**Hand-over note: scout robot for search and reconnaissance teams**

The customer's teams enter buildings, yards and culverts without knowing who or what is inside. They want a small four-wheeled, radio-driven robot that one person can carry and throw through a window or over a wall. For mapping jobs it carries a laser scanner module, which we also design. The module is fitted by hand and is never on during a throw.

What they need:

- About 150 a year. This is a premium product: reliability comes before price.
- Complete with module: at most 5.5 kg, and within 350 mm wide, 380 mm long and 270 mm high, to suit their vehicle locker.
- Without the module: survives a 3 m drop onto hard ground, landing on any side, and drives on.
- At least 12 km/h on the flat. Climbs a 30° slope with the module on, turns on the spot in a corridor, and clears 20 mm stones.
- 3 kg payload on its back, with power and data.
- 2 h on a charge at a mean draw of 40 W.
- Outdoor use from −20 to 50 °C, IP65.
- Picture and control out to 800 m in the open. The operator must see ahead, behind and to both sides, and ahead in the dark, with or without visible light.
- If the link fails, it stops by itself.
- Battery, wheels and module change in the field without tools.

The customer's mapping software is tied to one scanner, so this is fixed: base 60 × 56 mm, 91 mm high, about 0.2 kg, 12 V, 8 W, 270° view, 30 m range. The module must return to the same position each time, or the maps shift. Someone will grab the module to lift the robot or steady it, so allow for a 200 N push at its top.

Processes and suppliers are open.

---

**What a throw does to the wheels**

The 3 m drop sets the structure. The tyres must meet the ground first, so they stand 25 mm beyond the hull at nose and tail, and above and below it. I size the upright landing for two wheels. I take 2600 N on each, with 1300 N of side force at the tread. With a bare robot of 5.3 kg and 0.37 kg in each wheel, that is 2600 / (2.65 − 0.37) = 1140 m/s², a little under 120 g. For a fall on the side I take 3200 N on a wheel's centre.

At that deceleration the robot stops in about 26 mm (3 m / 116). The tyre has only 15.5 mm between tread and rim seat. Ground, spokes and hull must give the rest, so only a drop test can confirm the load. Hard ground gives little, and on the tyre alone it would be at least 194 g and 4.3 kN a wheel, too much for the outer bearing. The rim must shrink for a deeper tyre, and the outer bearing must grow too: the hull strikes after 25 mm, which even at a steady force means 120 g and 2.7 kN, nearly all that the present one bears. A fall on the side has only the caps' 6.5 mm of rubber, 460 g at best (3 m / 6.5 mm), so their cushions must be several times as thick. Drop tests must settle sizes and mass.

**Four motors, no steering joint**

Steered wheels lose on width. A 150 mm wheel turned 30° about its middle reaches about 35 mm further inward. Two of them would cut a 208 mm hull to about 138 mm, and two gearmotors end to end already take 134 mm. One motor a side with a belt saves two motors, but one failed motor then stops a whole side. So each wheel has its own gearmotor, and the robot steers by skidding.

The bought unit is 32 mm across: brushless, 50 W, 15:1, 530 rpm, 0.8 N m rated and 2 N m peak. On 150 mm wheels that is 15 km/h.

- 30° slope with module, 6.3 kg: 6.3 × 9.81 × 0.5 × 0.075 / 4 = 0.58 N m a wheel on average. With about 80 % of the weight on the rear wheels, each of these may need 30.9 N × 0.8 × 0.075 / 2 = 0.93 N m, over the rating but well under the peak.
- Turning on the spot at a friction of 0.8: 0.8 × 15.5 N × 93 / 128.5 × 0.075 = 0.67 N m. The short wheelbase, 186 against a track of 257, keeps this under the rating.
- The same turn with 3 kg of payload, without the module, takes 0.88 N m, which is over the rating.

**Keeping the landing out of the gearbox and the plastic**

A rim on the gearbox's 6 mm shaft would fail: the side force alone gives 97.5 N m on a section modulus of 21 mm³, or 4600 MPa. Each wheel therefore has its own stub axle in two bearings, and the gearbox passes torque only.

A friction clutch joins them. Three disc springs press a lined plate with 580 N. With two faces, a friction of 0.3 and a mean radius near 8 mm it slips at 2.8 N m, above the motor's peak.

The bearing housing can't hang in the hull wall. The moment there is 168 N m (2600 × 27 + 1300 × 75), and across a wall just over 5 mm thick that needs a force pair of more than 30 kN. Instead the housing screws, M32 × 1.5, into a milled carrier that ties both wheels of an axle together. Between the carrier's feet the moment on its channel is 205 N m (2600 × 49.5 + 1300 × 59). On 700 mm³ that is about 290 MPa, beyond 6061 but within 7075-T6.

**Bearings in the space of a wheel hub**

The bearings' middles are 19.8 mm apart, the outer one 7.2 mm from the tyre's middle. The inner one sees (2600 × 7.2 + 1300 × 75) / 19.8 = 5.9 kN, the outer one 8.5 kN. A 12 × 28 ball bearing carries about 2.4 kN. Drawn-cup needles fit: 12 mm and 16 mm bores, rated at 7.3 and 9.5 kN, less 5 % on a stainless axle of 55 HRC. The outer one has only 6 % in hand.

Two bronze washers, one on each side of the inner bearing and the housing's web behind it, take the thrust. A double-lip seal sits behind a skirt of the rim, which laps the housing with a 0.5 mm gap to keep out grit.

The rim is glass-filled nylon with 14 thin, deep spokes. It sits on an oblong axle end and is held by a soft-grip cap. Foam fills the tyre, so it can't go flat.

**A hull that opens above a working drive**

A metal hull would screen the aerials, so both shells are toughened PA6, mostly 3 to 3.2 mm thick. A joint at axle height would cut the windows and split the axle holes. I put it at 55 mm, below the windows, and let it rise in an arch over each axle. All four axle holes lie in the lower shell, and the upper shell lifts off a complete drive. A 2 mm silicone cord seals the joint under 14 M3 screws, with two M4 screws through the dock.

Four cameras look out through recessed polycarbonate panes. Two lamp boards give white or infrared light.

**Two hours from seven cells**

Six 20700 cells give 6 × 3.6 × 3.5 = 76 Wh, or 1.9 h at 40 W. Seven give 88 Wh and 2.2 h. They lie in one row in the belly, in a printed case with a milled 7075 lid that is also the skid plate. The lid's floor is 6 mm clear of the cells, and its ribs stand between them, so a stone's blow passes them by. Two thumb screws hold the pack, and one cut corner lets it in one way only.

**Heat, boards and leads**

A sealed plastic hull holds heat. Each carrier has 17 fins in an open duct under the belly. The board tray, 2 mm aluminium, is screwed to both carriers and takes the heat of drivers, processor and radio through pads. I estimate that rated torque on all wheels can't be held at 50 °C, so the controller reduces the drive first and protects video and link.

There is one drive board for each axle and one power board. The payload socket has its own 12 V converter and fuse, so an overload there leaves the radio running. No cable crosses a turning joint. Motor leads are tied to the gearboxes, and printed hoods keep them off the clutches.

Braking is electrical: drivers without a command short the windings. A mechanical brake on each wheel would add mass that I don't have.

**A scanner that returns to the same place**

A plain sliding rail needs clearance. Play of 0.3 mm over the 34 mm foot is 0.5°, or 0.26 m at 30 m. So the foot drops over a post with a 45° hook. One M8 thumb screw draws the rear lip under the hook, and its cone, entering 0.5 mm high, pulls the front down. That leaves no play.

The module is a finned 6061 housing with a sealed room for its computer. Two side plates run up behind the scanner to a guard cap and stay inside its 90° blind sector.

**What 150 a year pays for**

Simple moulds suit the shells, rims and tyres; die-casting tools don't pay. The upper shell gets 1° of draft on its sides, and both shells need slides for their side openings. Carriers, dock, foot and module housing are milled. Most flat pieces are laser cut. Battery case, camera brackets and clutch hoods are printed in PA12.

**Building and servicing**

Both carriers, with their gearmotors, go into the lower shell. Each wheel's bearings, axle and clutch discs form a cartridge that screws in through the wall while the hull is open and the clutch lugs can be seen. A pair is tightened against each other, and then the carriers are screwed down. Tray, boards and cameras follow, and the drive can run before the upper shell goes on. Wheels, battery and module go on last, by hand.

**Against the brief**

- Mass: missed. 6.3 kg against 5.5 kg, 15 % over. The metal drive, about 2.4 kg with its four gearmotors, carriers and housings, is the price of the drop. Question to the buyer: may the 5.5 kg hold for the robot as thrown, 5.3 kg before tyres, caps, bearings and relays change? If not, drive and module must lose 0.8 kg and whatever these changes add.
- Size: met as drawn, 310 × 336 × 240 mm over the wheel caps, tyres and guard, against 350 × 380 × 270 mm. The thicker caps must stay within the 350 mm of width, which leaves them 20 mm a side.
- 3 m drop: missed. On the tyre alone, hard ground gives at least 4.3 kN a wheel, too much for the outer bearing, and a fall on the side at least 460 g. Rim, tyre, caps and outer bearing have to be worked out together, and then dropped. The stopping distance, the outer bearing, a landing on one wheel alone and the clutch, which an outward side force squeezes harder, are the weak points.
- Speed: met, 15 km/h at 24 V and about 13 km/h at the battery's lowest 21 V, against 12 km/h.
- 30° slope: to be tested. The torque is there for short climbs, but the rear wheels then run over their 0.8 N m rating, and driving slower needs the same torque. A long climb can therefore end when the controller derates them. How long they bear 0.93 N m has to be worked out from the motors' heating; if that is too short, they must be stronger. Grip is open too.
- Turning on the spot: met with the module, 0.67 N m at a friction of 0.8 against the 0.8 N m rating, in any corridor wider than 457 mm (√(310² + 336²)). Missed with full payload: it needs 0.88 N m, more than the 0.8 N m with which the controller then starts at most. So while the two sides turn against each other, which doesn't lift the nose, the controller must allow the same 1.5 N m as without payload, enough up to a friction of 1.3. It doesn't have that rule yet.
- 20 mm stones: met, 27 mm under the lid's screws.
- 3 kg payload with power and data: the socket gives both, carrying the load is to be tested. A tall load can lift the nose, and the controller then cuts the drive.
- 2 h: met on paper at 2.2 h with new, warm cells. Not shown at −20 °C: a loss of more than 9 % of capacity misses it, and cells that cold usually lose more. The run time must be worked out from their cold discharge curves; the pack may have to start warm or get bigger cells. To be tested at −20 °C.
- IP65, temperature range and 800 m link: to be tested.
- View all round and in the dark: four cameras and two-colour lamps, picture to be tested.
- Stop on lost link: missed if the power fails with the link, otherwise to be tested. Without power, as when switched off, the robot rolls freely on a slope. Relays that close without power must short the windings, so that it only creeps; if tests on 30° show that this isn't safe, each motor needs a spring-applied brake, with more mass and more room than the 4 mm between two motors. For the relays I still have to find contacts that bear a motor shorted at full speed, and a place, as leads pass 6 mm above the drive boards.
- Changes without tools: met for battery (two thumb screws), wheels (one cap each) and module (one thumb screw and a plug).
- Scanner position: no play by design, repeatability to be tested.
- 200 N on the module: to be tested. A forward push, taken by the dock's post alone, gives about 30 MPa there.
- Cost: not costed.

**Still landing too hard and rolling away**

The model that follows doesn't have the deeper tyres, thicker caps, stronger outer bearings and relays yet, nor the controller's higher torque for turning with full payload. They hold up its release; the mass waits for the buyer's answer.

design.py (build123d, millimetres) builds the pieces and their assembly, and ends with product, the parts list, where each made piece names the folder of its shop programs. Its other words: bodies: what moves as one, the first standing still; joins: how the copies of a body hold; joints: a tree, each at 0 in the pose drawn; holds_by: the pair that keeps a setting, or hand, or load; rolls: how it runs on the floor; cables: drawn only; order: each copy with the way it comes from, and how far; show: about six seconds of the product at work; along: threaded on before the wire is fixed; carries: the load of its use; yearly: how many are made in a year; spec: the ratings, loads, sizes and flows of such a product; drives: what moves each axis; tools: tool points with their payload; tolerances: datums, sizes and fits that matter, by piece. Part 1 of 4:

FILE: design.py
import functools
import math

from build123d import *


# ---------------------------------------------------------------- axles
WHEEL_D = 150
AXLE_Z = WHEEL_D / 2
AXLE_Y = 93  # half the wheelbase
WHEEL_X = 128.5  # half the track
M3_CLEAR, M4_CLEAR = 3.4, 4.5
INSERT_HOLE, INSERT_DEEP, BOSS_D = 4, 6.5, 8  # heat-set insert M3 x 5 and its boss
BIG_INSERT_HOLE, BIG_INSERT_DEEP, BIG_BOSS_D = 5.6, 9, 11.5  # heat-set insert M4 x 8, 6.3 over its knurl

# ---------------------------------------------------------------- hull
HALF_W, HALF_L, BELLY = 104, 143, 31
SPLIT = 55  # the shells part below the windows
ARCH_R, ARCH_ANGLE, ARCH_FILLET = 22, 65, 5  # their joint rises over each axle, so that the upper shell lifts off the drive
WALL, LOW_WALL, EDGE_R, DRAFT = 3.2, 3, 12, 1
# the back from nose to tail: y, z, how far the flanks lie under the middle, how far the cheeks stand over it
BACK = [(-HALF_L, SPLIT, 0, 0), (-142.3, 71, 0, 0), (-140, 85, 1, 0), (-134, 95, 1.5, 0), (-120, 103.5, 2, 0), (-100, 109, 2, 0),
        (-75, 110.5, 2, 0), (-50, 110.5, 2, 0), (-29, 109.5, 1.5, 0), (-14, 102, 0.5, 0), (0, 93, 0, 0), (14, 90, 0, 0),
        (30, 93, 0, 0), (48, 101, 0, 3), (68, 108, 0, 5.5), (93, 110, 0, 5), (116, 106.5, 0, 1.5), (132, 98, 0, 0),
        (140, 86, 0, 0), (142.3, 71, 0, 0), (HALF_L, SPLIT, 0, 0)]
CHEEK_X, PANEL_X = (46, 57), (75, 80)  # where each step begins and ends
NOSE_SEAM, SEAM_W, SEAM_DEEP = [(51, -42), (80, -42), (93, -52)], 0.8, 0.4  # from the nose plate out to each flank
CHINE = [(52.5, 0, 0), (43, 6, 17), (BELLY, 17, 46)]  # underside: z, and how far sides and ends draw in
CORD_D, GROOVE_IN, GROOVE_W, GROOVE_DEEP, LIP_W, LIP_H = 2, 1, 2.7, 1.5, 2, 3  # shell joint
WELL_D, WELL_WALL, WELL_FLOOR = 7.4, 2.3, 3
RIM_BOSS_Z = 59
RIM_WELLS = [(s * x, y) for x, y in ((38, -134), (87, -131), (26, 130), (87, 131)) for s in (1, -1)]
NOSE_WELLS, NOSE_PILLAR_L = RIM_WELLS[:2], 20  # those between the panes end on pillars
TIE_X, TIE_Y = 71, -77  # two wells beside the nose plate reach the bulkheads of the front carrier
BELLY_WELLS = [(s * 89, y) for y in (-50, 52) for s in (1, -1)]
BELLY_BOSS_Z = 92
PANE_Y, PANE_T, LEDGE, PANE_PLAY = -137, 2, 2, 0.3  # seat of the nose window and the lamp lenses
FRAME_W, NOSE_PAD_Y = 2.4, -134.7
EYE_Z, WINDOW_W, WINDOW_H, WINDOW_R = 74, 62, 24, 3.5
LAMP_X, LAMP_W, LAMP_H, LAMP_R = 52.5, 15, 24, 3
PORT_W, PORT_H, PORT_R, PORT_T, SIDE_EYE_Z = 26, 16, 5, 1.5, 69  # side and rear windows
PORT_X, TAIL_SEAT_Y, TAIL_PAD_Y = 102.3, 140, 137.5
SOCKET_X, SOCKET_Y, SOCKET_Z, SOCKET_HOLE = 56, 128, 82, 16.3  # M12 panel socket
SCOOP_W, SCOOP_Z, SCOOP_R = 45, 71, 5  # it lies so deep in the tail that the tyres shield its plug
VENT_XS, VENT_Z, VENT_HOLE, VENT_D, VENT_Y = (-46, -62), 66, 6.1, 11, 141.6  # microphone and breather
PLATE_W, PLATE_L, PLATE_R, PLATE_Y, PLATE_T, PLATE_SEAT = 108, 64, 21, -62, 1.5, 108.2
PLATE_SCREWS = [(s * 37, y) for y in (-86, -68) for s in (1, -1)]
HATCH_W, HATCH_L, HATCH_Y, TAPE_T = 54, 28, -76, 0.8  # opening under the nose plate, and the foam tape round it
PLATE_Z = PLATE_SEAT + TAPE_T
WINDOW_SEAT_Y = PANE_Y + TAPE_T  # the nose window lies on the same tape, which lets the shell swell and shrink round it
GASKET_T, GASKET_FITTED = 1, 0.8  # under switch and socket
DOCK_W, DOCK_L, DOCK_Y, DOCK_Z, DOCK_T, DOCK_R = 68, 58, 41, 88, 6.5, 5
DOCK_SCREWS = [(s * 29.5, 17) for s in (1, -1)]
DOCK_RELIEF, DOCK_RELIEF_Y, DOCK_RELIEF_DEEP = (46, 30, 7.5), 30, 3.5  # under its front, to save weight
DOCK_PILLAR_X, DOCK_PILLAR_L, DOCK_SINK, NYLON_T = 28, 20, 9.2, 0.8  # the dock's rear screws reach pillars on the rear carrier
SWITCH_X, SWITCH_Y, SWITCH_Z, SWITCH_PAD, SWITCH_PANEL, SWITCH_HOLE = -87, 30, 99, 24, 3, 10.2
AXLE_HOLE, AXLE_LEAD_IN = 35.4, 103.1  # a cone from here leads the O-ring in
BAY_Z, BAY_PLAY, BAY_DRAFT = 59, 0.5, 1.5  # battery bay
EAR_Y, EAR_Z, GRIP_W, GRIP_L, GRIP_Z, GRIP_R = 53.5, 51, 56, 138, 48, 10  # the pack's ears, and wells for finger and thumb beside them
PLUG_X, PLUG_Y, PLUG_W, PLUG_L, PLUG_H, PLUG_FLANGE, PLUG_FLANGE_T = 10.3, -22, 5.2, 10.2, 8, 3, 2  # XT30
SINK_W, SINK_L, SINK_R, SINK_Z, SINK_LEDGE, SINK_GASKET_T = 136, 41, 4, 48, 2, 3  # the seat of each carrier's fins
DUCT_Y = (60, 150)  # they stand in a duct under the belly, open from the battery to the nose or the tail, so that air and mud pass along them

# ---------------------------------------------------------------- wheel, along its axle from the middle of the tyre
RIM_HALF, RIM_IN, RIM_SEAT, RIM_FLANGE, FLANGE_T = 20.5, 57, 59.5, 62, 2
SPOKES, SPOKE_ROOT, SPOKE_TOP = 14, 2.7, 1.9
SPOKE_BACK, SPOKE_KNEE, SPOKE_CROWN, SPOKE_DISH = -13, 19, (28, 23.5), (21, 22.9)  # inside the dish they fall to the nave, which leaves room for fingers
NAVE_D, NAVE_IN, NAVE_WAIST, NAVE_OUT = 25, 5, 11, 17.5
SKIRT_D, SKIRT_BORE, SKIRT_IN, SKIRT_OUT = 35, 29, -3, 8  # the nave's skirt laps the bearing housing as a labyrinth
HUB_D, HUB_FLATS, HUB_PLAY = 18, 14, 0.2  # oblong end of the axle
CAP_D, CAP_DISC_T, CAP_CUSHION_T, CAP_THREAD, CAP_L = 24, 2.5, 6.5, 6, 10  # its steel lies behind the tyre's flank; a fall on the side lands on its rubber
CARCASS_R, CARCASS_WALL, SHOULDER_R, BEAD_IN, BEAD_TOP = 70.5, 2, 68.5, 15, 62.8
PITCHES, LUG_HALF, LUG_R, LUG_FOOT = 20, 21.3, 72, 64.5
BLOCKS = [(0.25, 0.35, 3.5, 12), (0.25, 0.35, -12, -3.5), (0.75, 0.35, -5, 5), (0.75, 0.45, 14.5, 23), (0.75, 0.45, -23, -14.5)]  # middle and length in pitches, from, to
FOAM_R, FOAM_T = 67, 10

# ---------------------------------------------------------------- wheel drive, from the robot's middle outward
MOTOR_D, MOTOR_BACK, MOTOR_L, GEARBOX_L, SHAFT_D, SHAFT_L, SHAFT_FLAT = 32, 2, 40, 25, 6, 11, 2.5
GEARBOX_FACE, GEARBOX_PCD, GEARBOX_PILOT = MOTOR_BACK + MOTOR_L + GEARBOX_L, 26, 14
CARRIER_Z, CARRIER_T, CARRIER_W, CARRIER_END, BAY_R = 53, 3, 50, 97.5, 5.5  # a channel: its walls take a landing's moment
CARRIER_TOP = CARRIER_Z + CARRIER_T
SHELF_Z, SHELF_T, SHELF_W, SHELF_STARTS, SHELF_END, SHELF_HOLE_Y = 63, 6, 8.5, (23, 45), 84, 29  # along its inner and its outer side
SHELF_FOOT_X, SHELF_RELIEF_D, TRAY_FOOT_XS = 79, 13, (42, 63)
RIBS, RIB_T, RIB_PITCH, RIB_L, RIB_Z = 17, 1.5, 8, 34, 35.5  # cooling fins, in the air under the belly
SADDLE_X, SADDLE_W, SLIT, CLAMP_Y, CLAMP_WALL, CLAMP_LUG, CLAMP_L = 17, 10, 1, 21, 3.5, 5.5, 50
CAMERA_RELIEF_W, CAMERA_RELIEF = 34, 2.5
BULKHEAD_T, BULKHEAD_Y, TIE_LUG_T, SHAFT_SLOT, SPOT_FACE_D = 3.5, (-13.5, 20), 7.5, 7, 6
CLUTCH_BAY_W, TIE_LUG_Y = 38, 14.5
CHEEK_T, CHEEK_TOP = 12, 95
CUP_AT, CUP_HUB_D, CUP_HUB_L, CUP_D, CUP_BORE, CUP_FLOOR, CUP_L, CUP_VENT = 71, 16, 6.5, 26, 22, 8, 18, 3
CUP_SLOT, CUP_SLOT_DEEP, CUP_LEAD_IN = 6.2, 5.5, 1.2
SET_SCREW_D, SET_SCREW_L, CUT_PLAY = 4, 5, 0.25  # play a side of what the laser cuts
CLUTCH_D, CLUTCH_BORE, CLUTCH_PLATE_T, CLUTCH_LUG_W, LINING_T, PRESSURE_T = 21, 10.03, 2, CUP_SLOT - 2 * CUT_PLAY, 1, 1.5
SPRINGS, SPRING_FITTED = 3, 1.05  # in series, 580 N: it slips at 2.8 N m, and still holds 2 N m after 0.3 of wear
SPACER_L, SPACER_D = 2, 20.5  # faced to set that torque; it is also the axle's inner thrust collar
AXLE_D, TRACK_X = 10, 94  # the clutch's seat, and where it ends
# A landing of 2600 N a wheel with 1300 N of side force at the tread puts 5.9 kN on the inner needles and 8.5 kN on the outer ones;
# stainless tracks of 55 HRC bear 95 % of the static ratings, and in driving they see under 2 % of the dynamic ones
NEEDLE_W, NEEDLE_PRESS = 12, 0.025  # the middle of R7
INNER_TRACK, INNER_NEEDLE_D, INNER_NEEDLE_X = 12, 18, 95.5  # HK1212, static rating 7.3 kN
OUTER_TRACK, OUTER_NEEDLE_D, OUTER_NEEDLE_X = 16, 22, 115.3  # HK1612, static rating 9.5 kN
THRUST_BORE, THRUST_T, END_PLAY, WEB_T = 12.6, 1, 0.2, 3  # two bronze washers take the thrust, either side of the inner needles and the web behind them
WEB_X = INNER_NEEDLE_X + NEEDLE_W
THRUST_XS = (TRACK_X, WEB_X + WEB_T)
STEP_X = THRUST_XS[1] + THRUST_T + END_PLAY
STACK_END = TRACK_X - SPACER_L
SPRING_X = STACK_END - SPRINGS * SPRING_FITTED
PRESSURE_XS = (SPRING_X - PRESSURE_T, SPRING_X - 2 * PRESSURE_T - 2 * LINING_T - CLUTCH_PLATE_T)
LINING_XS = (PRESSURE_XS[0] - LINING_T, PRESSURE_XS[1] + PRESSURE_T)
AXLE_IN, AXLE_GROOVE, AXLE_GROOVE_W = 79.6, 9.6, 1.1  # DIN 471 10 x 1
AXLE_FLATS, KEY_PLAY = 8, 0.08  # two hardened flats key the hardened pressure washers
SEAL_X, SEAL_W = 127.6, 3
HOUSING_D, HOUSING_SHOULDER, HOUSING_NOSE_D, HOUSING_END, HOUSING_MOUTH, MOUTH_DEEP = 35, 110, 28, 130.8, 27.6, 5
HOUSING_THREAD, HOUSING_PITCH, HOUSING_RELIEF_D, HOUSING_RELIEF_W = 32, 1.5, 29.7, 3  # M32 x 1.5 draws the housing's shoulder against the cheek
HOUSING_FLATS, HOUSING_FLATS_L = 30, 5  # a hexagon for a 30 mm spanner, between hull and wheel
ORING_X, ORING_GROOVE_D, ORING_GROOVE_W = 101, 31.4, 3.3  # O-ring 31 x 2.5
HUB_FLANGE_D, HUB_FLANGE_T, HUB_END, CAP_TAP_DEEP, AXLE_BORE_DEEP = 27.5, 2, 17, 12, 28
GUARD_BORE, GUARD_T, GUARD_XS, GUARD_EAVE, GUARD_FOOT_T, GUARD_SCREW = 32.6, 1.5, (70.8, 75, 85.2), 14, 3, (80, 22)  # a hood over each clutch keeps the leads off it

# ---------------------------------------------------------------- electrics and battery
TRAY_Z, TRAY_T, TRAY_W, TRAY_L, TRAY_TAB, TRAY_WINGS, TRAY_HOLE, STANDOFF_L, STANDOFF_HOLE = SHELF_Z, 2, 140, 119, 35, (163, 41), 3.8, 5, 4.2
DECK_Z, BOARD_T, BOARD_R, MODULE_H = TRAY_Z + STANDOFF_L, 1.6, 2, 8
DRIVE_BOARD, DRIVE_HOLES, DRIVE_YS, DRIVER_X = (116, 35), (76, 26), (5, 42), 22
POWER_BOARD, POWER_HOLES, POWER_Y, BUFFER_L = (112, 52), (102, 42), -38, 13
PROCESSOR, PROCESSOR_HOLES, PROCESSOR_AT = (64, 33), (57, 26), (-49, -38)
RADIO, RADIO_HOLES, RADIO_AT = (25, 40), (18, 33), (68.5, -39)
# The modules' sockets stand upright, beside the power board and not under it
MODULE_SOCKET, PROCESSOR_SHIELD, RADIO_SHIELD = (4, 4.5, 4), (34, 31, 7.5), (10, 23, -6.5)  # a shield's width, length and middle
PROCESSOR_SOCKETS = {"front camera": (-12.5, -13), "radio": (-12.5, -2), "left camera": (-12.5, 3.5), "rear camera": (-12.5, 9), "patch aerial": (-20, -13),
                     "supply": (-20, -7), "Ethernet": (-20, 6), "microphone": (-20, 13), "right camera": (-27.5, 3)}
RADIO_SOCKETS = {"supply": (2, -8), "processor": (2, 8), "left aerial": (9, 4), "right aerial": (9, -4)}
PLUG_HIGH, PEG_BACK, PEG_PITCH, CONTACT_PITCH = BOARD_T + 2.3, 4.6, 4.7, 3  # a plug's middle over the board's underside; Micro-Fit pegs and contacts
PHASE_Y, HALL_Y, CONTROL_Y, FEED_Y, FEED_PITCH, BATTERY_PADS, BATTERY_PITCH = -3, 10, -11.5, 11, 4.8, (43, 10), 5.4  # on their boards
FEED_XS = [(k - 1.5) * FEED_PITCH for k in range(4)]
POWER_PLUGS = {"front feed": (-14, 26), "rear feed": (14, 26), "front control": (-33.5, 26), "rear control": (33.5, 26), "processor": (-56, -7), "switch": (-56, 7),
               "payload": (56, 2), "radio": (56, -9), "left lamp": (37, -26), "right lamp": (-37, -26)}  # their mouths, on the power board
LAMP_BOARD, LAMP_BOARD_X, LAMP_BACK_Y, LAMP_BRACKET_T, LAMP_SCREW_PITCH, LAMP_HEEL = (28, 22), 59, -131, 1.5, 16, 3.5
LAMP_PAD_T = 0.5  # it insulates the board's back from the bracket
PAD_SIZE, PROCESSOR_PAD, RADIO_PAD, PAD_T = 20, (50, 30), (24, 27), 3.5  # at 50 C, parked, the processor stands near 74 C and the radio near 79 C
CAMERA_BODY, AERIAL_Y, AERIAL_Z = (22, 16, 7), -42, 74
SUPPLY_AT, SOCKET_L = (18, -52), 12  # the keyed plug between the hull's battery leads and the power board lies on the tray
TIE_W, TIE_T, TIE_HEAD, MOTOR_TIE_X, LEAD_CLIP, LEAD_CLIP_AT = 2.5, 1, (5, 3.6, 4.7), 46, (8, 10, 5), (34, 42)  # ties and clips for the leads
LENS_TIP, SIDE_LENS_TIP, LENS_L, LENS_D, CAMERA_SCREW_X = 133, 99.5, 10, 12, 8.5  # lens M12 x 0.5
BRACKET_H, BRACKET_T, BRACKET_FOOT_X, BRACKET_FOOT_Y, PILOT_D = 17, 3, 15, 9, 2.3
PACK_W, PACK_L, PACK_WALL, PACK_R, PACK_KEY, PACK_TOP = 157, 84, 2, 4, 6, 58  # one corner is cut, so it goes in one way only
# The pack's lid is a ribbed skid plate. A stone's blow runs along its ribs, which stand between the cells, into a lip that lands on the hull's belly
SKID_T, SKID_LAND, SKID_LIP, SKID_GAP, SKID_EDGE, SKID_NOTCH_D, CRUSH = 2, 3, 4, 0.5, 1, 20, 6  # CRUSH: from its floor up to the cells
PACK_FLOOR = BELLY - SKID_GAP
SKID_Z = PACK_FLOOR - SKID_LAND
SKID_RIB_T, SKID_RIB_TOP, SKID_RIB_L, SKID_BAR_W, KERB_T, KERB_TOP, KERB_PLAY, SKID_POCKET_R = 3, 36.5, 66, 8, 1.5, 33, 0.4, 3.2  # the kerb stands inside the case's wall
LID_CORD_D, LID_GROOVE_W, LID_GROOVE_DEEP, LID_SCREW_XS, LID_SCREW_Y, LID_LUG_H, LID_SINK_D, LID_SINK = 1.5, 2, 1.15, (27, 62), 46, 8.5, 6.5, 1.2
CELL_PAD, CELL_PAD_R, FENCE_FOOT = (11, 62, 7), 2, 34  # a strip of foam under each cell
EAR_W, EAR_T, EAR_HOLE, EAR_ROOT, CLIP_WELL_D, CLIP_WELL_DEEP, THUMB_SCREW_L = 20, 10, 5, (30, 3), 8, 6.5, 16
CLIP_SLOT_W, CLIP_SLOT_DEEP = 7.6, 1.5  # across each ear: the clip goes on from the side
CELLS, CELL_D, CELL_L, CELL_PITCH, CELL_GAP, LINK_T, LINK_W = 7, 20.4, 70.3, 20.6, 8, 0.3, 8  # 20700; plug and protection board stand in the gap
CELL_Z = SKID_Z + SKID_T + CRUSH + CELL_D / 2
FENCE_Y, FENCE_T, FENCE_ENDS, CRADLE_Y, CRADLE_H = 36.5, 1, (54, 72), 12, 7  # a fence on each side keeps the leads off the links
PACK_SEAL, PACK_SEAL_T, PACK_SEAL_SINK, PROTECTION, PROTECTION_AT = (PLUG_W + 17, PLUG_L + 17), 3, 1, (4, 36, 15), (PLUG_X, 12, 36.5)

# ---------------------------------------------------------------- mapping module
FOOT_Z, FOOT_W, FOOT_L, FOOT_Y, FOOT_R = DOCK_Z + DOCK_T, 52, 34, 53, 4
FOOT_SCREWS, FOOT_COUNTERBORE, FOOT_TAP_DEEP = [(s * 21.5, y) for y in (42, 60) for s in (1, -1)], 7.7, 5.8
LANYARD_Y, LANYARD_Z, LANYARD_DEEP = 65, 107, 7  # a screw for a lanyard, on the foot's left
# The foot goes over a post on the dock. Its thumb screw draws its rear lip under the post's 45 deg hook, and the screw's
# cone, which enters its seat too high, pulls the front down
POST_W, POST_Y, POST_TOP, POST_R, POST_LEAD_IN, POST_PLAY = 33.4, (47.5, 65), 112, 5, 1, 0.3
HOOK, HOOK_W, HOOK_FLANK, LIP_LAND, FOOT_FRONT, FOOT_POCKET_R, FOOT_TRAVEL = 3.5, 22, 9, 1, 44, 4.5, 3
CONE_Z, CONE_D, CONE_TIP, CONE_DEEP, CONE_OFFSET = 106, 9, 2.5, 6, 0.5
KNOB_D, KNOB_H, KNOB_THREAD, KNOB_PITCH, KNOB_L, KNOB_RELIEF_D, KNOB_RELIEF_W = 22, 19, 8, 1.25, 16, 6.2, 2
FLUTES, FLUTE_D, FLUTE_DEEP, KNOB_DISH, KNOB_DISH_DEEP, KNOB_KEY, KNOB_KEY_DEEP = 6, 8.5, 1.8, 14, 10, 5, 5  # for the fingers, and for a hexagon key
DETENTS, DETENT_R, DETENT_D, PLUNGER_D, PLUNGER_L, PLUNGER_BALL, PLUNGER_STROKE = 12, 7.5, 2, 4, 9, 2.5, 0.8  # a sprung ball in the foot keeps the screw from working loose
CASE_W, CASE_Z, CASE_FLOOR, SIDE_T = 61, 118, 125, 3
# The scanner stands in a drained well, on a gasket round a window in the deck; the computer's room under the deck is sealed, and breathes by a membrane
CASE_DECK, CASE_DECK_T, ROOM_Y, DECK_WINDOW, DECK_GASKET_T = 139, 3, (38, 106), (50, 50, 5.2), 1.5
FRONT_DRAINS, FRONT_DRAIN_D, REAR_DRAIN_X, REAR_DRAIN_Y, REAR_DRAIN_D, BREATHER_D = (2, 11), 2.4, 3, 109.3, 3, 3  # the front ones open into these slots
CASE_OUTSIDE = [(97, 191), (97, 184), (116, 184), (123, 173), (114, 156), (114, CASE_DECK), (35.8, CASE_DECK), (35.8, 166), (39.5, 172), (39.5, 188),
                (37, 188), (16, 156), (17, 126), (27, CASE_Z), (112, CASE_Z), (118, 124), (118, 156), (129, 176), (130, 191)]
CASE_INSIDE_R = 4.2
FINS, FIN_SLOT = 15, 2.5
SLOT_FLOOR, TOP_SLOT_Z = [(27.5, CASE_Z - 2), (27.5, 160), (34, 181), (40, 192)], 188
CASE_SCREWS = [(36.7, 179.5), (32, 149), (33, 123), (68, 121.5), (104, 121.5), (112.5, 134), (124, 185)]
CAP_SCREWS = [(35, 235), (100, 231)]
SIDE_OUTLINE = [(27, CASE_Z), (112, CASE_Z), (118, 124), (118, 156), (129, 176), (137, 193), (102, 240), (29, 240), (29, 226), (98, 222),
                (110, 192), (42, 192), (33, 184), (27, 160)]
CAP_Y, CAP_Z, CAP_EDGE, CAP_ROOF, CAP_POCKET, CAP_RELIEF = (28, 104), (226, 240), 3, 3, (56, 56, 12), (38, 70, 7.5)
SCANNER_Y, SCANNER_Z, SCANNER_BODY, SCANNER_R, SCANNER_NECK_D, SCANNER_NECK = 68, 140, (60, 56, 51), 5, 54, (197, 223)
SCANNER_SCREWS = [(s * 21.5, SCANNER_Y + t * 17) for s in (1, -1) for t in (1, -1)]
SCANNER_SINK_D, SCANNER_SINK = 7.5, 2.5  # for a button head on a sealing washer
COMPUTER, COMPUTER_HOLES, COMPUTER_TAP_DEEP = (35, 52, 9), (28, 44), 5.5
GLAND_X, GLAND_Y, GLAND_Z, GLAND_THREAD, GLAND_L = 12, 118, 130.5, 8, 12  # M8 x 1.25
PLUG_TURN, PLUG_ELBOW = 60, (14, 22)  # the angled M12 plug

UP = (Align.CENTER, Align.CENTER, Align.MIN)
SLOPE = math.tan(math.radians(DRAFT))


def grid(size, at=(0, 0)):
    """The four corners of a hole pattern."""
    return [(at[0] + s * size[0] / 2, at[1] + t * size[1] / 2) for s in (1, -1) for t in (1, -1)]


def level(z):
    return Plane.XY.offset(z)


def facing(origin, way):
    """An upright plane that looks along way, with its y up."""
    return Plane(origin, Vector(0, 0, 1).cross(Vector(way)), way)


def slab(plane, w, h, r, deep, taper=0):
    """A rounded block from plane along its normal, narrowing by taper degrees."""
    less = abs(deep) * math.tan(math.radians(taper))
    with BuildPart(mode=Mode.PRIVATE) as block:
        for offset, cut in ((0, 0), (deep, less)):
            with BuildSketch(plane.offset(offset)):
                RectangleRounded(w - 2 * cut, h - 2 * cut, r - cut)
        if taper:
            loft(ruled=True)
        else:
            extrude(block.pending_faces[0], amount=deep, dir=plane.z_dir)
    return block.part


def post(x, y, z0, z1, d, taper=0):
    """A round boss or core pin, d across at z0, that grows by taper degrees toward z1."""
    plane = Plane((x, y, z0), z_dir=(0, 0, math.copysign(1, z1 - z0)))
    high = abs(z1 - z0)
    if taper:
        return Solid.make_cone(d / 2, d / 2 + high * math.tan(math.radians(taper)), high, plane)
    return Solid.make_cylinder(d / 2, high, plane)


def turned(points):
    """The half section of a round piece about z, from (diameter, z) corners."""
    with BuildSketch(Plane.XZ, mode=Mode.PRIVATE) as half:
        with BuildLine():
            Polyline(*[(d / 2, z) for d, z in points], close=True)
        make_face()
    return half.sketch


def groove_section(floor, mouth, z, w):
    return turned([(floor, z), (mouth, z), (mouth, z + w), (floor, z + w)])


def make_round(points):
    with BuildPart() as piece:
        revolve(turned(points), Axis.Z)
    return piece.part


def oblong(d, flats):
    with BuildSketch(mode=Mode.PRIVATE) as shape:
        Circle(d / 2)
        Rectangle(flats, d + 1, mode=Mode.INTERSECT)
    return shape.sketch


# ================================================================ hull
def back_section(x, wall, flank=0, cheek=0, lean=0):
    """The hull's outline at x, wall inside the skin."""
    spine = [Vector(0, y, z) for y, z, _, _ in BACK]
    steps = [0]
    for a, b in zip(spine, spine[1:]):
        steps.append(steps[-1] + (b - a).length)
    ways = [Vector(0, 2 * SLOPE, 1), Vector(0, 2 * SLOPE, -1)]
    line = Edge.make_spline(spine, ways, parameters=steps, scale=False)
    points = []
    for point, step, (_, _, under, over) in zip(spine, steps, BACK):
        way = Vector(line.geom_adaptor().DN(step, 1)).normalized()
        inward = Vector(0, way.Z, -way.Y) if point.Z > SPLIT else Vector(0, -math.copysign(1, point.Y), 0)
        point += inward * (wall + flank * under - cheek * over)
        points.append(point + Vector(x - lean * (point.Z - SPLIT), 0, 0))
    ways = [way - Vector(lean * way.Z, 0, 0) for way in ways]
    return Wire([Edge.make_spline(points, ways, parameters=steps, scale=False), Edge.make_line(points[-1], points[0])])


@functools.cache
def back_body(wall=0):
    """The upper hull as one solid: cheeks, middle panel and flanks, rounded into the drafted sides."""
    rows = [(CHEEK_X[0], 0, 1), (CHEEK_X[1], 0, 0), (PANEL_X[0], 0, 0), (PANEL_X[1], 1, 0)]
    half = lambda s: [back_section(s * x, wall, flank, cheek) for x, flank, cheek in rows] + [back_section(s * (HALF_W - wall), wall, 1, 0, s * SLOPE)]
    body = Solid.make_loft(half(-1)[::-1] + half(1), ruled=True)
    return body.fillet(EDGE_R - wall, [e for e in body.edges() if abs(e.center().X) > HALF_W - wall - 2 and e.center().Z > SPLIT + 1])


def dock_recess(grow=0):
    """The dock's seat, and room behind it for the foot to slide."""
    seat = slab(Plane((0, DOCK_Y, DOCK_Z - grow)), DOCK_W + 2 + 2 * grow, DOCK_L + 2 + 2 * grow, DOCK_R + 1 + grow, 40, -2)
    return seat + slab(Plane((0, FOOT_Y + FOOT_TRAVEL, FOOT_Z - 0.5 - grow)), FOOT_W + 1 + 2 * grow, FOOT_L + 1 + 2 * grow, FOOT_R + grow, 30, -2)


def plate_recess(grow=0):
    return slab(Plane((0, PLATE_Y, PLATE_SEAT - grow)), PLATE_W + 0.6 + 2 * grow, PLATE_L + 0.6 + 2 * grow, PLATE_R + 0.3 + grow, 12, -3)


def switch_relief(grow=0):
    return post(SWITCH_X, SWITCH_Y, SWITCH_Z - SWITCH_PANEL + grow, 80, SWITCH_PAD - 2 * SWITCH_PANEL + 2 * grow, DRAFT)


def tail_scoop(grow=0):
    return slab(Plane((SOCKET_X, SOCKET_Y + 15, SCOOP_Z - grow)), SCOOP_W + 2 * grow, 30 + 2 * grow, SCOOP_R + grow, 45, -DRAFT)


def nose_seams():
    with BuildSketch(level(AXLE_Z), mode=Mode.PRIVATE) as lines:
        Polygon(*[(x, y - SEAM_W / 2) for x, y in NOSE_SEAM], *[(x, y + SEAM_W / 2) for x, y in NOSE_SEAM[::-1]], align=None)
        mirror(about=Plane.YZ)
    return [extrude(line, amount=45, dir=(0, 0, 1), mode=Mode.PRIVATE) - back_body(SEAM_DEEP) for line in lines.sketch.faces()]


def joint_profile(drop=0, half=HALF_L + 1):
    """What lies under the shells' joint, from the side; drop under its face."""
    angle, z = math.radians(ARCH_ANGLE), SPLIT - drop
    peak = AXLE_Z + (ARCH_R - drop) / math.cos(angle)
    foot = (peak - z) / math.tan(angle)
    with BuildSketch(mode=Mode.PRIVATE) as profile:
        humps = [corner for y in (AXLE_Y, -AXLE_Y) for corner in ((y + foot, z), (y, peak), (y - foot, z))]
        Polygon((-half, z), (-half, BELLY), (half, BELLY), (half, z), *humps, align=None)
        fillet([v for v in profile.vertices() if abs(v.X) < half and v.Y < AXLE_Z], ARCH_FILLET + drop)
        fillet(profile.vertices().group_by(Axis.Y)[-1], ARCH_R - drop)
    return profile.sketch


def arches(start, end):
    """The four arches over the axles, from start to end out from the middle."""
    humps = split(joint_profile(), Plane.XZ.offset(-SPLIT), Keep.BOTTOM, mode=Mode.PRIVATE)
    return [extrude(Plane.YZ.offset(s * start) * hump, amount=end - start, dir=(s, 0, 0), mode=Mode.PRIVATE) for s in (1, -1) for hump in humps.faces()]


TOP_WELLS = [(x, y, RIM_BOSS_Z + NOSE_PILLAR_L * ((x, y) in NOSE_WELLS)) for x, y in RIM_WELLS] + [(s * TIE_X, TIE_Y, CHEEK_TOP) for s in (1, -1)]
TOP_INSERTS = [(x, y, PLATE_Z) for x, y in PLATE_SCREWS]
DOCK_PILLARS, DOCK_PILLAR_TOP = [(s * DOCK_PILLAR_X, AXLE_Y - SHELF_HOLE_Y) for s in (1, -1)], SHELF_Z + DOCK_PILLAR_L
SOCKET_SEAT = Plane((SOCKET_X, SOCKET_Y - (SOCKET_Z - SCOOP_Z) * SLOPE, SOCKET_Z), (-1, 0, 0), (0, 1, SLOPE))
NOSE, TAIL = (0, -1, 0), (0, 1, 0)
NOSE_PANES = [(0, WINDOW_SEAT_Y, WINDOW_W, WINDOW_H, WINDOW_R), *[(s * LAMP_X, PANE_Y, LAMP_W, LAMP_H, LAMP_R) for s in (1, -1)]]
PORTS = [facing((PORT_X, 0, SIDE_EYE_Z), (1, 0, 0)), facing((-PORT_X, 0, SIDE_EYE_Z), (-1, 0, 0)), facing((0, TAIL_SEAT_Y, EYE_Z), TAIL)]


@functools.cache
def upper_room():
    """What the upper shell holds: the hull less its wall, the floors of the recesses, and the bosses and pads."""
    with BuildPart(mode=Mode.PRIVATE) as room:
        add(back_body(WALL))
        add([dock_recess(WALL), plate_recess(WALL), tail_scoop(WALL)], mode=Mode.SUBTRACT)
        add(switch_relief())
        add([slab(Plane((x, NOSE_PAD_Y - 10, RIM_BOSS_Z)), w + 2 * FRAME_W, 20, 2, 50, -DRAFT) for x, _, w, _, _ in NOSE_PANES], mode=Mode.SUBTRACT)
        add(slab(Plane((0, TAIL_PAD_Y + 5, EYE_Z - PORT_H / 2 - FRAME_W)), PORT_W + 2 * FRAME_W, 10, 1, 40, -DRAFT), mode=Mode.SUBTRACT)
        add([post(x, y, z, 120, WELL_D + 2 * WELL_WALL, 0.6) for x, y, z in TOP_WELLS], mode=Mode.SUBTRACT)
        add([post(x, y, z - INSERT_DEEP - 2, z, BOSS_D, DRAFT) for x, y, z in TOP_INSERTS], mode=Mode.SUBTRACT)
        add([post(x, y, DOCK_Z - BIG_INSERT_DEEP - 2, DOCK_Z, BIG_BOSS_D, DRAFT) for x, y in DOCK_SCREWS], mode=Mode.SUBTRACT)
        add([post(x, y, DOCK_PILLAR_TOP + NYLON_T, DOCK_Z, BIG_BOSS_D, DRAFT) for x, y in DOCK_PILLARS], mode=Mode.SUBTRACT)
        add([post(x, y, BELLY_BOSS_Z, 120, BOSS_D, DRAFT) for x, y in BELLY_WELLS], mode=Mode.SUBTRACT)
    return room.part


def upper_pins():
    """Wells, holes and the hatch, all from above."""
    pins = [post(x, y, z + WELL_FLOOR, 125, WELL_D, 0.6) + post(x, y, z, z + WELL_FLOOR, M3_CLEAR) for x, y, z in TOP_WELLS]
    pins += [post(x, y, z - INSERT_DEEP, z, INSERT_HOLE) for x, y, z in TOP_INSERTS]
    pins += [post(x, y, DOCK_Z - BIG_INSERT_DEEP, DOCK_Z, BIG_INSERT_HOLE) for x, y in DOCK_SCREWS]
    pins += [post(x, y, DOCK_PILLAR_TOP + NYLON_T, DOCK_Z, M4_CLEAR) for x, y in DOCK_PILLARS]
    pins.append(post(SWITCH_X, SWITCH_Y, SWITCH_Z - SWITCH_PANEL, SWITCH_Z, SWITCH_HOLE))
    pins.append(slab(Plane((0, HATCH_Y, PLATE_SEAT - WALL)), HATCH_W, HATCH_L, 4, WALL, -3))
    return pins


def pane_opening(plane, w, h, r):
    """A pane's pocket outward from plane, and the opening inside its ledge."""
    pocket = slab(plane, w + 2 * PANE_PLAY, h + 2 * PANE_PLAY, r + PANE_PLAY, 16, -2)
    return pocket + slab(plane, w - 2 * LEDGE, h - 2 * LEDGE, max(r - LEDGE, 1.5), -4, 2)


def side_openings():
    """What opens toward the left, the right, the nose and the tail."""
    openings = {(s, 0, 0): [pane_opening(port, PORT_W, PORT_H, PORT_R)] for s, port in zip((1, -1), PORTS)}
    openings[NOSE] = [pane_opening(facing((x, y, EYE_Z), NOSE), w, h, r) for x, y, w, h, r in NOSE_PANES]
    openings[TAIL] = [pane_opening(PORTS[2], PORT_W, PORT_H, PORT_R), Solid.make_cylinder(SOCKET_HOLE / 2, 30, facing(SOCKET_SEAT.origin, TAIL).offset(-4))]
    for x in VENT_XS:
        plane, seat = facing((x, VENT_Y, VENT_Z), TAIL), VENT_D + 0.5
        openings[TAIL].append(Solid.make_cone(seat / 2, seat / 2 + 0.5, 16, plane) + Solid.make_cylinder(VENT_HOLE / 2, 4, plane.offset(-4)))
    return openings


def belly_insert_holes():
    floor = BELLY_BOSS_Z + INSERT_DEEP
    holes = [post(x, y, BELLY_BOSS_Z, floor, INSERT_HOLE) for x, y in BELLY_WELLS]
    return holes + [post(x, y, floor, floor + 5.5, INSERT_HOLE, -DRAFT) for x, y in BELLY_WELLS if y < 0]  # the taller bosses are cored on


@functools.cache
def upper_skin():
    with BuildPart(mode=Mode.PRIVATE) as skin:
        add(back_body())
        add(post(SWITCH_X, SWITCH_Y, SWITCH_Z, 85, SWITCH_PAD, 3))
        add(nose_seams(), mode=Mode.SUBTRACT)
        add([dock_recess(), plate_recess(), tail_scoop(), post(SWITCH_X, SWITCH_Y, SWITCH_Z, 110, SWITCH_PAD + 1, 3)], mode=Mode.SUBTRACT)
        add([post(x, y, PLATE_Z, PLATE_SEAT - 1, BOSS_D, DRAFT) for x, y in PLATE_SCREWS])  # the plate's screws pull it onto these
    return skin.part


def make_upper_shell():
    with BuildPart() as shell:
        add(upper_skin())
        add(upper_room(), mode=Mode.SUBTRACT)
        add(upper_pins() + belly_insert_holes(), mode=Mode.SUBTRACT)
        add(arches(CARRIER_END, HALF_W + 1), mode=Mode.SUBTRACT)
        for openings in side_openings().values():
            add(openings, mode=Mode.SUBTRACT)
    return shell.part


def rim_outline(z, inset):
    with BuildSketch(level(z), mode=Mode.PRIVATE) as outline:
        RectangleRounded(2 * (HALF_W - inset), 2 * (HALF_L - inset), EDGE_R - inset)
    return outline.sketch


@functools.cache
def belly_body(wall=0):
    """The lower hull, wall inside the skin: a short upright land, then the chine down to the flat belly."""
    side, end, drop = [1.15 * wall, 0.7 * wall, 0.4 * wall], [1.75 * wall, 0.4 * wall, 0.15 * wall], [0, 0.9 * wall, wall]
    with BuildPart(mode=Mode.PRIVATE) as body:
        for (z, dx, dy), a, b, c in zip(CHINE, side, end, drop):
            with BuildSketch(level(z + c)):
                RectangleRounded(2 * (HALF_W - dx - a), 2 * (HALF_L - dy - b), EDGE_R - a)
        loft()
        if not wall:
            extrude(rim_outline(CHINE[0][0], 0), amount=SPLIT - CHINE[0][0])
    return body.part


def pack_outline(grow=0, r=None):
    with BuildSketch(mode=Mode.PRIVATE) as outline:
        Rectangle(PACK_W + 2 * grow, PACK_L + 2 * grow)
        chamfer(outline.vertices().group_by(Axis.X)[-1].sort_by(Axis.Y)[0], PACK_KEY + (2 - math.sqrt(2)) * grow)
        fillet(outline.vertices(), r or PACK_R + grow)
    return outline.sketch


LID_SCREWS = [p for x in LID_SCREW_XS for p in grid((2 * x, 2 * LID_SCREW_Y))]


def belly_pockets(grow=0):
    """The battery bay with its wells and the seats of its ears and lugs, and the ducts of the fins."""
    deep = BAY_Z - BELLY + 5
    with BuildPart(mode=Mode.PRIVATE) as bay:
        for down in (0, deep):
            with BuildSketch(level(BAY_Z + grow - down)):
                add(pack_outline(BAY_PLAY + grow + down * math.tan(math.radians(BAY_DRAFT))))
        loft(ruled=True)
    pockets = [(0, GRIP_Z, GRIP_W, GRIP_L, GRIP_R), (0, EAR_Z, EAR_W + 2 * BAY_PLAY, 2 * EAR_Y + EAR_W + 2 * BAY_PLAY, EAR_W / 2)]
    pockets += [(t * sum(DUCT_Y) / 2, SINK_Z, SINK_W, DUCT_Y[1] - DUCT_Y[0], SINK_R) for t in (1, -1)]
    wide, top = BOSS_D + 2 * (BAY_PLAY + grow), PACK_FLOOR + LID_LUG_H + 1 + grow
    lugs = [slab(Plane((x, y - math.copysign(BOSS_D / 2, y), top)), wide, wide + BOSS_D, wide / 2 - 0.5, BELLY - 5 - top, -BAY_DRAFT) for x, y in LID_SCREWS]
    return [bay.part, *lugs] + [slab(Plane((0, y, z + grow)), w + 2 * grow, l + 2 * grow, r + grow, BELLY - 5 - z, -BAY_DRAFT) for y, z, w, l, r in pockets]


CARRIER_FEET, CARRIER_BOSS_Z = grid((2 * SHELF_FOOT_X, 2 * SHELF_HOLE_Y)), SHELF_Z - SHELF_T
CARRIER_BOSSES = [(x, t * AXLE_Y + y) for t in (-1, 1) for x, y in CARRIER_FEET]
SINK_OPENING = (SINK_W - 2 * SINK_LEDGE, SINK_L - 2 * SINK_LEDGE, SINK_R - SINK_LEDGE)
CAMERAS = [facing((0, -LENS_TIP, EYE_Z), NOSE), facing((0, LENS_TIP, EYE_Z), TAIL),
           facing((SIDE_LENS_TIP, 0, SIDE_EYE_Z), (1, 0, 0)), facing((-SIDE_LENS_TIP, 0, SIDE_EYE_Z), (-1, 0, 0))]
CAMERA_BOSSES = [tuple(eye.from_local_coords((s * BRACKET_FOOT_X, -BRACKET_H, -BRACKET_FOOT_Y))) for eye in CAMERAS for s in (1, -1)]


def lower_pins():
    """Pockets, wells and holes, all from below."""
    floor = BELLY_BOSS_Z - WELL_FLOOR
    pins = [post(x, y, floor, BELLY - 5, WELL_D, 0.6) + post(x, y, floor, BELLY_BOSS_Z, M3_CLEAR) for x, y in BELLY_WELLS]
    pins += [post(0, s * EAR_Y, EAR_Z, EAR_Z + BIG_INSERT_DEEP, BIG_INSERT_HOLE) for s in (1, -1)]
    pins += [slab(Plane((0, t * AXLE_Y, SINK_Z + LOW_WALL)), *SINK_OPENING, -LOW_WALL, -BAY_DRAFT) for t in (1, -1)]
    plug = Plane((PLUG_X, PLUG_Y, BAY_Z))
    return [*belly_pockets(), *pins, slab(plug, PLUG_W + 0.3, PLUG_L + 0.3, 1, LOW_WALL), slab(plug, PACK_SEAL[0] + 2, PACK_SEAL[1] + 2, 6, PACK_SEAL_SINK)]


def axle_pins(s):
    """The holes of the two bearing housings on one side."""
    pin = make_round([(0, CARRIER_END), (AXLE_HOLE, CARRIER_END), (AXLE_HOLE, AXLE_LEAD_IN), (AXLE_HOLE + 1.2, HALF_W), (0, HALF_W)])
    return [facing((0, t * AXLE_Y, AXLE_Z), (s, 0, 0)) * pin for t in (1, -1)]


@functools.cache
def lower_room():
    """What the lower shell holds: the hull less its wall, the belly's pockets, bosses and ribs."""
    lip = GROOVE_IN + GROOVE_W + LIP_W
    with BuildPart(mode=Mode.PRIVATE) as room:
        add(belly_body(LOW_WALL))
        add(slab(level(CHINE[0][0]), 2 * (HALF_W - lip), 2 * (HALF_L - lip), EDGE_R - lip, -25, DRAFT), mode=Mode.INTERSECT)
        add(slab(level(SPLIT + LIP_H), 2 * HALF_W, 2 * HALF_L, EDGE_R, 60) - arches(CARRIER_END, HALF_W + 1))
        add(slab(level(CHINE[0][0]), 2 * (HALF_W - lip), 2 * (HALF_L - lip), EDGE_R - lip, 60, -DRAFT))
        for pocket in belly_pockets(LOW_WALL):
            add(pocket, mode=Mode.SUBTRACT)
        bosses = [post(x, y, RIM_BOSS_Z, BELLY, BOSS_D, 0.6) for x, y in RIM_WELLS]
        bosses += [post(x, y, CARRIER_BOSS_Z, BELLY, BIG_BOSS_D, 0.6) for x, y in CARRIER_BOSSES]
        bosses += [post(x, y, z, BELLY, 6.5, DRAFT) for x, y, z in CAMERA_BOSSES]
        bosses += [post(x, y, BELLY_BOSS_Z, BELLY, WELL_D + 2 * WELL_WALL, 0.6) for x, y in BELLY_WELLS]
        bosses += [post(0, s * EAR_Y, EAR_Z + BIG_INSERT_DEEP + 2, EAR_Z, BIG_BOSS_D, DRAFT) for s in (1, -1)]
        add(bosses, mode=Mode.SUBTRACT)
        ribs = [slab(Plane((0, t * (AXLE_Y - SHELF_HOLE_Y), 46)), 2 * SHELF_FOOT_X, 1.8, 0.4, BELLY - 46, -0.6) for t in (1, -1)]
        ribs += [slab(Plane((x, 0, 45)), 1.8, 2 * AXLE_Y, 0.4, BELLY - 45, -0.6) for x in (-52, 52)]
        add(ribs, mode=Mode.SUBTRACT)
    return room.part


def lower_holes():
    """The cord's groove and the blind holes, all from above; under its insert or screw each is cored on down to the wall."""
    with BuildPart(mode=Mode.PRIVATE) as groove:
        extrude(Plane.YZ * (joint_profile() - joint_profile(GROOVE_DEEP)), amount=HALF_W, both=True)
        extrude(rim_outline(BELLY, GROOVE_IN) - rim_outline(BELLY, GROOVE_IN + GROOVE_W), amount=AXLE_Z, dir=(0, 0, 1), mode=Mode.INTERSECT)
    holes = [groove.part]
    bosses = [(x, y, RIM_BOSS_Z, INSERT_HOLE, 7) for x, y in RIM_WELLS] + [(x, y, CARRIER_BOSS_Z, BIG_INSERT_HOLE, BIG_INSERT_DEEP) for x, y in CARRIER_BOSSES]
    for x, y, z, d, deep in bosses + [(x, y, z, PILOT_D, 7) for x, y, z in CAMERA_BOSSES]:
        holes.append(post(x, y, z, z - deep, d))
        if abs(x) > SINK_W / 2:  # the others stand on the roof of a duct
            holes += (post(x, y, z - deep, BELLY, d, -DRAFT) & belly_body(LOW_WALL)).solids()
    return holes


def lip_body():
    """The outside of the lip, carried up round all that rises above it."""
    lip = GROOVE_IN + GROOVE_W
    return slab(level(SPLIT), 2 * (HALF_W - lip), 2 * (HALF_L - lip), EDGE_R - lip, BELLY_BOSS_Z + 1 - SPLIT, 2)


def make_lower_shell():
    with BuildPart() as shell:
        add(belly_body())
        add(lip_body())
        add(arches(CARRIER_END, HALF_W))
        add(lower_room(), mode=Mode.SUBTRACT)
        for pin in lower_pins():
            add(pin, mode=Mode.SUBTRACT)
        add(lower_holes() + axle_pins(1) + axle_pins(-1), mode=Mode.SUBTRACT)
    return shell.part


def make_sink_gasket():
    with BuildPart() as gasket:
        with BuildSketch():
            RectangleRounded(SINK_W + 2 * LOW_WALL, SINK_L + 2 * LOW_WALL, SINK_R + LOW_WALL)
            RectangleRounded(*SINK_OPENING, mode=Mode.SUBTRACT)
        extrude(amount=SINK_GASKET_T)
    return gasket.part


def make_pane(w, h, r, t):
    with BuildPart() as pane:
        with BuildSketch():
            RectangleRounded(w, h, r)
        extrude(amount=t)
    return pane.part


def make_nose_window():
    return make_pane(WINDOW_W, WINDOW_H, WINDOW_R, PANE_T)


def make_window_gasket():
    with BuildPart() as gasket:
        with BuildSketch():
            RectangleRounded(WINDOW_W, WINDOW_H, WINDOW_R)
            offset(amount=-LEDGE, mode=Mode.SUBTRACT)
        extrude(amount=TAPE_T)
    return gasket.part


def make_lamp_lens():
    return make_pane(LAMP_W, LAMP_H, LAMP_R, PANE_T)


def make_camera_window():
    return make_pane(PORT_W, PORT_H, PORT_R, PORT_T)


def nose_plate_outline(hole=M3_CLEAR):
    with BuildSketch(mode=Mode.PRIVATE) as outline:
        RectangleRounded(PLATE_W, PLATE_L, PLATE_R)
        with Locations(*[(x, y - PLATE_Y) for x, y in PLATE_SCREWS]):
            Circle(hole / 2, mode=Mode.SUBTRACT)
    return outline.sketch


def make_nose_plate():
    with BuildPart() as plate:
        extrude(nose_plate_outline(), amount=PLATE_T)
    return plate.part


def make_plate_gasket():
    with BuildPart() as gasket:
        extrude(nose_plate_outline(BOSS_D + 1), amount=TAPE_T)
        with BuildSketch():
            with Locations((0, HATCH_Y - PLATE_Y)):
                RectangleRounded(HATCH_W, HATCH_L, 4)
        extrude(amount=TAPE_T, mode=Mode.SUBTRACT)
    return gasket.part


# ================================================================ wheel
SPOKE_EDGE = [(SPOKE_KNEE, SKIRT_IN), (RIM_IN + 1, SPOKE_BACK)]  # the spokes' inner edge, where the mould parts: radius and z
PILOT_Z = NAVE_IN - HUB_FLANGE_T
NAVE = [(0, NAVE_IN), (HUB_FLANGE_D + HUB_PLAY, NAVE_IN), (HUB_FLANGE_D + HUB_PLAY + 0.05, PILOT_Z), (SKIRT_BORE, PILOT_Z), (SKIRT_BORE + 0.2, SKIRT_IN),
        (SKIRT_D, SKIRT_IN), (SKIRT_D - 0.4, SKIRT_OUT - 2), (NAVE_D + 0.3, SKIRT_OUT + 1), (NAVE_D, NAVE_OUT), (0, NAVE_OUT)]

def make_rim():
    inner, root, skirt = RIM_HALF - FLANGE_T, NAVE_D / 2 - 1, SKIRT_D / 2 - 1
    with BuildPart(mode=Mode.PRIVATE) as spoke:
        with BuildSketch(Plane.XZ):
            with BuildLine():
                tip = (RIM_IN + 1, RIM_HALF - 0.5)
                Polyline(SPOKE_DISH, (NAVE_D / 2, NAVE_OUT - 0.2), (root, NAVE_OUT - 0.2), (root, NAVE_IN + 1), (skirt, NAVE_IN + 1), (skirt, SKIRT_IN), *SPOKE_EDGE, tip)
                ThreePointArc(tip, SPOKE_CROWN, SPOKE_DISH)
            make_face()
        extrude(amount=SPOKE_ROOT, both=True)
        with BuildSketch(Plane.YZ):
            top = SPOKE_CROWN[1] + 1
            Polygon((-SPOKE_ROOT / 2, SPOKE_BACK - 1), (SPOKE_ROOT / 2, SPOKE_BACK - 1), (SPOKE_TOP / 2, top), (-SPOKE_TOP / 2, top), align=None)
        extrude(amount=RIM_FLANGE, mode=Mode.INTERSECT)
    with BuildPart() as rim:
        with PolarLocations(0, SPOKES):
            add(spoke.part.rotate(Axis.Z, 180 / SPOKES))
        revolve(turned(NAVE), Axis.Z)
        barrel = [(RIM_IN + 0.2, -RIM_HALF), (RIM_FLANGE, -RIM_HALF), (RIM_FLANGE, -inner - 0.2), (RIM_SEAT, -inner), (RIM_SEAT, inner),
                  (RIM_FLANGE, inner + 0.2), (RIM_FLANGE, RIM_HALF), (RIM_IN + 0.4, RIM_HALF), (RIM_IN, SPOKE_BACK)]
        revolve(turned([(2 * r, z) for r, z in barrel]), Axis.Z)
        for s in (1, -1):  # drafted both ways from its waist
            extrude(level(NAVE_WAIST) * oblong(HUB_D + HUB_PLAY, HUB_FLATS + HUB_PLAY), amount=s * (NAVE_OUT - NAVE_WAIST), taper=-0.6, mode=Mode.SUBTRACT)
    return rim.part


def tyre_section(wall):
    """The carcass as a full section, wall inside its skin; inside, the side wall thickens into the bead."""
    half, foot, shoulder = RIM_HALF - wall, RIM_FLANGE + 0.2, SHOULDER_R - 1 - wall
    with BuildSketch(Plane.XZ, mode=Mode.PRIVATE) as section:
        with BuildLine():
            bead = BEAD_IN if wall else RIM_HALF - FLANGE_T
            heel = [(BEAD_TOP, bead)] if wall else [(foot, half), (foot, bead)]
            side = [(shoulder, half), *heel, (RIM_SEAT - wall, bead)]
            Polyline(*side, *[(r, -z) for r, z in side[::-1]])
            ThreePointArc(side[0], (CARCASS_R - wall, 0), (shoulder, -half))
        make_face()
        fillet(section.vertices().group_by(Axis.X)[-1], 1.2 if wall else 4)
        fillet([v for v in section.vertices() if math.dist((v.X, abs(v.Y)), heel[-1]) < 0.01], 2 if wall else 0.5)
    return section.sketch


def tread_section(z0, z1):
    """A block from z0 to z1 across the tread; those on the shoulders wrap down the side wall."""
    with BuildSketch(Plane.XZ, mode=Mode.PRIVATE) as section:
        with BuildLine():
            side = [(LUG_R, LUG_HALF), (LUG_FOOT + 1, LUG_HALF), (LUG_FOOT, RIM_HALF - 1)]
            Polyline(*side, *[(r, -z) for r, z in side[::-1]])
            ThreePointArc(side[0], (WHEEL_D / 2, 0), (LUG_R, -LUG_HALF))
        make_face()
        chamfer(section.vertices().group_by(Axis.X)[-1], 1.5)
        Polygon((LUG_FOOT - 1, z0 - 1), (WHEEL_D / 2 + 1, z0), (WHEEL_D / 2 + 1, z1), (LUG_FOOT - 1, z1 + 1), align=None, mode=Mode.INTERSECT)
        add(Plane.XZ.to_local_coords(tyre_section(CARCASS_WALL / 2)), mode=Mode.SUBTRACT)
    return section.sketch


def make_tyre():
    pitch = 360 / PITCHES
    with BuildPart(mode=Mode.PRIVATE) as blocks:  # one pitch of the tread
        for middle, share, z0, z1 in BLOCKS:
            revolve(tread_section(z0, z1).rotate(Axis.Z, (middle - share / 2) * pitch), Axis.Z, share * pitch)
    with BuildPart() as tyre:
        revolve(tyre_section(0), Axis.Z)
        revolve(tyre_section(CARCASS_WALL), Axis.Z, mode=Mode.SUBTRACT)
        with PolarLocations(0, PITCHES):
            add(blocks.solids())
    return tyre.part


def make_ring(outside, bore, high):
    with BuildPart() as ring:
        Cylinder(outside / 2, high, align=UP)
        Hole(bore / 2)
    return ring.part


def make_foam_ring():
    return make_ring(2 * FOAM_R, 2 * RIM_SEAT, FOAM_T)


# ================================================================ mapping module
def computer_room():
    high = CASE_DECK - CASE_DECK_T - CASE_FLOOR
    with BuildSketch(mode=Mode.PRIVATE) as room:
        with Locations((sum(ROOM_Y) / 2, CASE_FLOOR + high / 2)):
            RectangleRounded(ROOM_Y[1] - ROOM_Y[0], high, CASE_INSIDE_R)
    return room.sketch


def case_profile():
    with BuildSketch(mode=Mode.PRIVATE) as profile:
        with BuildLine():
            Polyline(*CASE_OUTSIDE, close=True)
        make_face()
        for corners, r in ((CASE_OUTSIDE[2:4] + CASE_OUTSIDE[5:8], CASE_INSIDE_R), (CASE_OUTSIDE[16:17], 10), (CASE_OUTSIDE[11:12], 12)):
            fillet([v for v in profile.vertices() if any(math.dist((v.X, v.Y), p) < 0.01 for p in corners)], r)
        add(computer_room(), mode=Mode.SUBTRACT)
    return profile.sketch


FIN_PITCH = (CASE_W + FIN_SLOT) / FINS
FIN_SLOT_XS = [-CASE_W / 2 + FIN_PITCH * (k + 1) - FIN_SLOT for k in range(FINS - 1)]
SIDE_TAP_DEEP = 9.5
COMPUTER_SCREWS = grid(COMPUTER_HOLES, (0, SCANNER_Y))
FRONT_DRAIN_MOUTHS = [(FIN_SLOT_XS[k] + FIN_SLOT / 2, SLOT_FLOOR[0][0], CASE_DECK + FRONT_DRAIN_D / 2 - 0.2) for k in FRONT_DRAINS]
FRONT_DRAIN_L, REAR_DRAINS = SCANNER_Y - SCANNER_BODY[1] / 2 - SLOT_FLOOR[0][0] - 0.5, [(s * REAR_DRAIN_X, REAR_DRAIN_Y) for s in (1, -1)]
GLAND, BREATHER = (facing((s * GLAND_X, GLAND_Y, GLAND_Z), TAIL) for s in (1, -1))


def side_taps(spots):
    return [Solid.make_cylinder(1.5, SIDE_TAP_DEEP - 2, Plane((s * CASE_W / 2, y, z), z_dir=(-s, 0, 0)))
            + Solid.make_cylinder(1.25, SIDE_TAP_DEEP, Plane((s * CASE_W / 2, y, z), z_dir=(-s, 0, 0))) for y, z in spots for s in (1, -1)]


def make_finned_housing():
    with BuildPart() as case:
        extrude(Plane.YZ.offset(-CASE_W / 2) * case_profile(), amount=CASE_W, dir=(1, 0, 0))
        with BuildSketch(*[Plane.YZ.offset(x) for x in FIN_SLOT_XS]):
            Polygon(*SLOT_FLOOR, (10, SLOT_FLOOR[-1][1]), (10, SLOT_FLOOR[0][1]), align=None)
            with Locations((SCANNER_Y, TOP_SLOT_Z)):  # across the roof behind the scanner
                Rectangle(SCANNER_Y, 10, align=Align.MIN)
        extrude(amount=FIN_SLOT, dir=(1, 0, 0), mode=Mode.SUBTRACT)
        add(side_taps(CASE_SCREWS), mode=Mode.SUBTRACT)
        with BuildSketch(Plane((0, SCANNER_Y, CASE_DECK))):
            RectangleRounded(*DECK_WINDOW)
        extrude(amount=-CASE_DECK_T, mode=Mode.SUBTRACT)
        with Locations(Plane((0, 0, CASE_Z), x_dir=(-1, 0, 0), z_dir=(0, 0, -1))):
            with Locations(*FOOT_SCREWS):
                Hole(1.5, FOOT_TAP_DEEP - 0.8)
                Hole(1.25, FOOT_TAP_DEEP)
            with Locations(*SCANNER_SCREWS):
                CounterBoreHole(M3_CLEAR / 2, SCANNER_SINK_D / 2, SCANNER_SINK, CASE_FLOOR - CASE_Z + 1)
            with Locations(*REAR_DRAINS):
                Hole(REAR_DRAIN_D / 2, CASE_DECK - CASE_Z + 1)
        add([post(x, y, CASE_FLOOR, CASE_FLOOR - COMPUTER_TAP_DEEP + less, d) for x, y in COMPUTER_SCREWS for d, less in ((3, 0.8), (2.5, 0))], mode=Mode.SUBTRACT)
        add([Solid.make_cylinder(FRONT_DRAIN_D / 2, FRONT_DRAIN_L, facing(mouth, TAIL)) for mouth in FRONT_DRAIN_MOUTHS], mode=Mode.SUBTRACT)
        for seat, d in ((GLAND, GLAND_THREAD), (BREATHER, BREATHER_D)):
            add(Solid.make_cylinder(d / 2, GLAND_Y - ROOM_Y[1] + CASE_INSIDE_R, facing(seat.origin, NOSE)), mode=Mode.SUBTRACT)
    return case.part


def make_scanner_gasket():
    with BuildPart() as gasket:
        with BuildSketch():
            RectangleRounded(*SCANNER_BODY[:2], SCANNER_R)
            RectangleRounded(*DECK_WINDOW, mode=Mode.SUBTRACT)
        extrude(amount=DECK_GASKET_T)
    return gasket.part
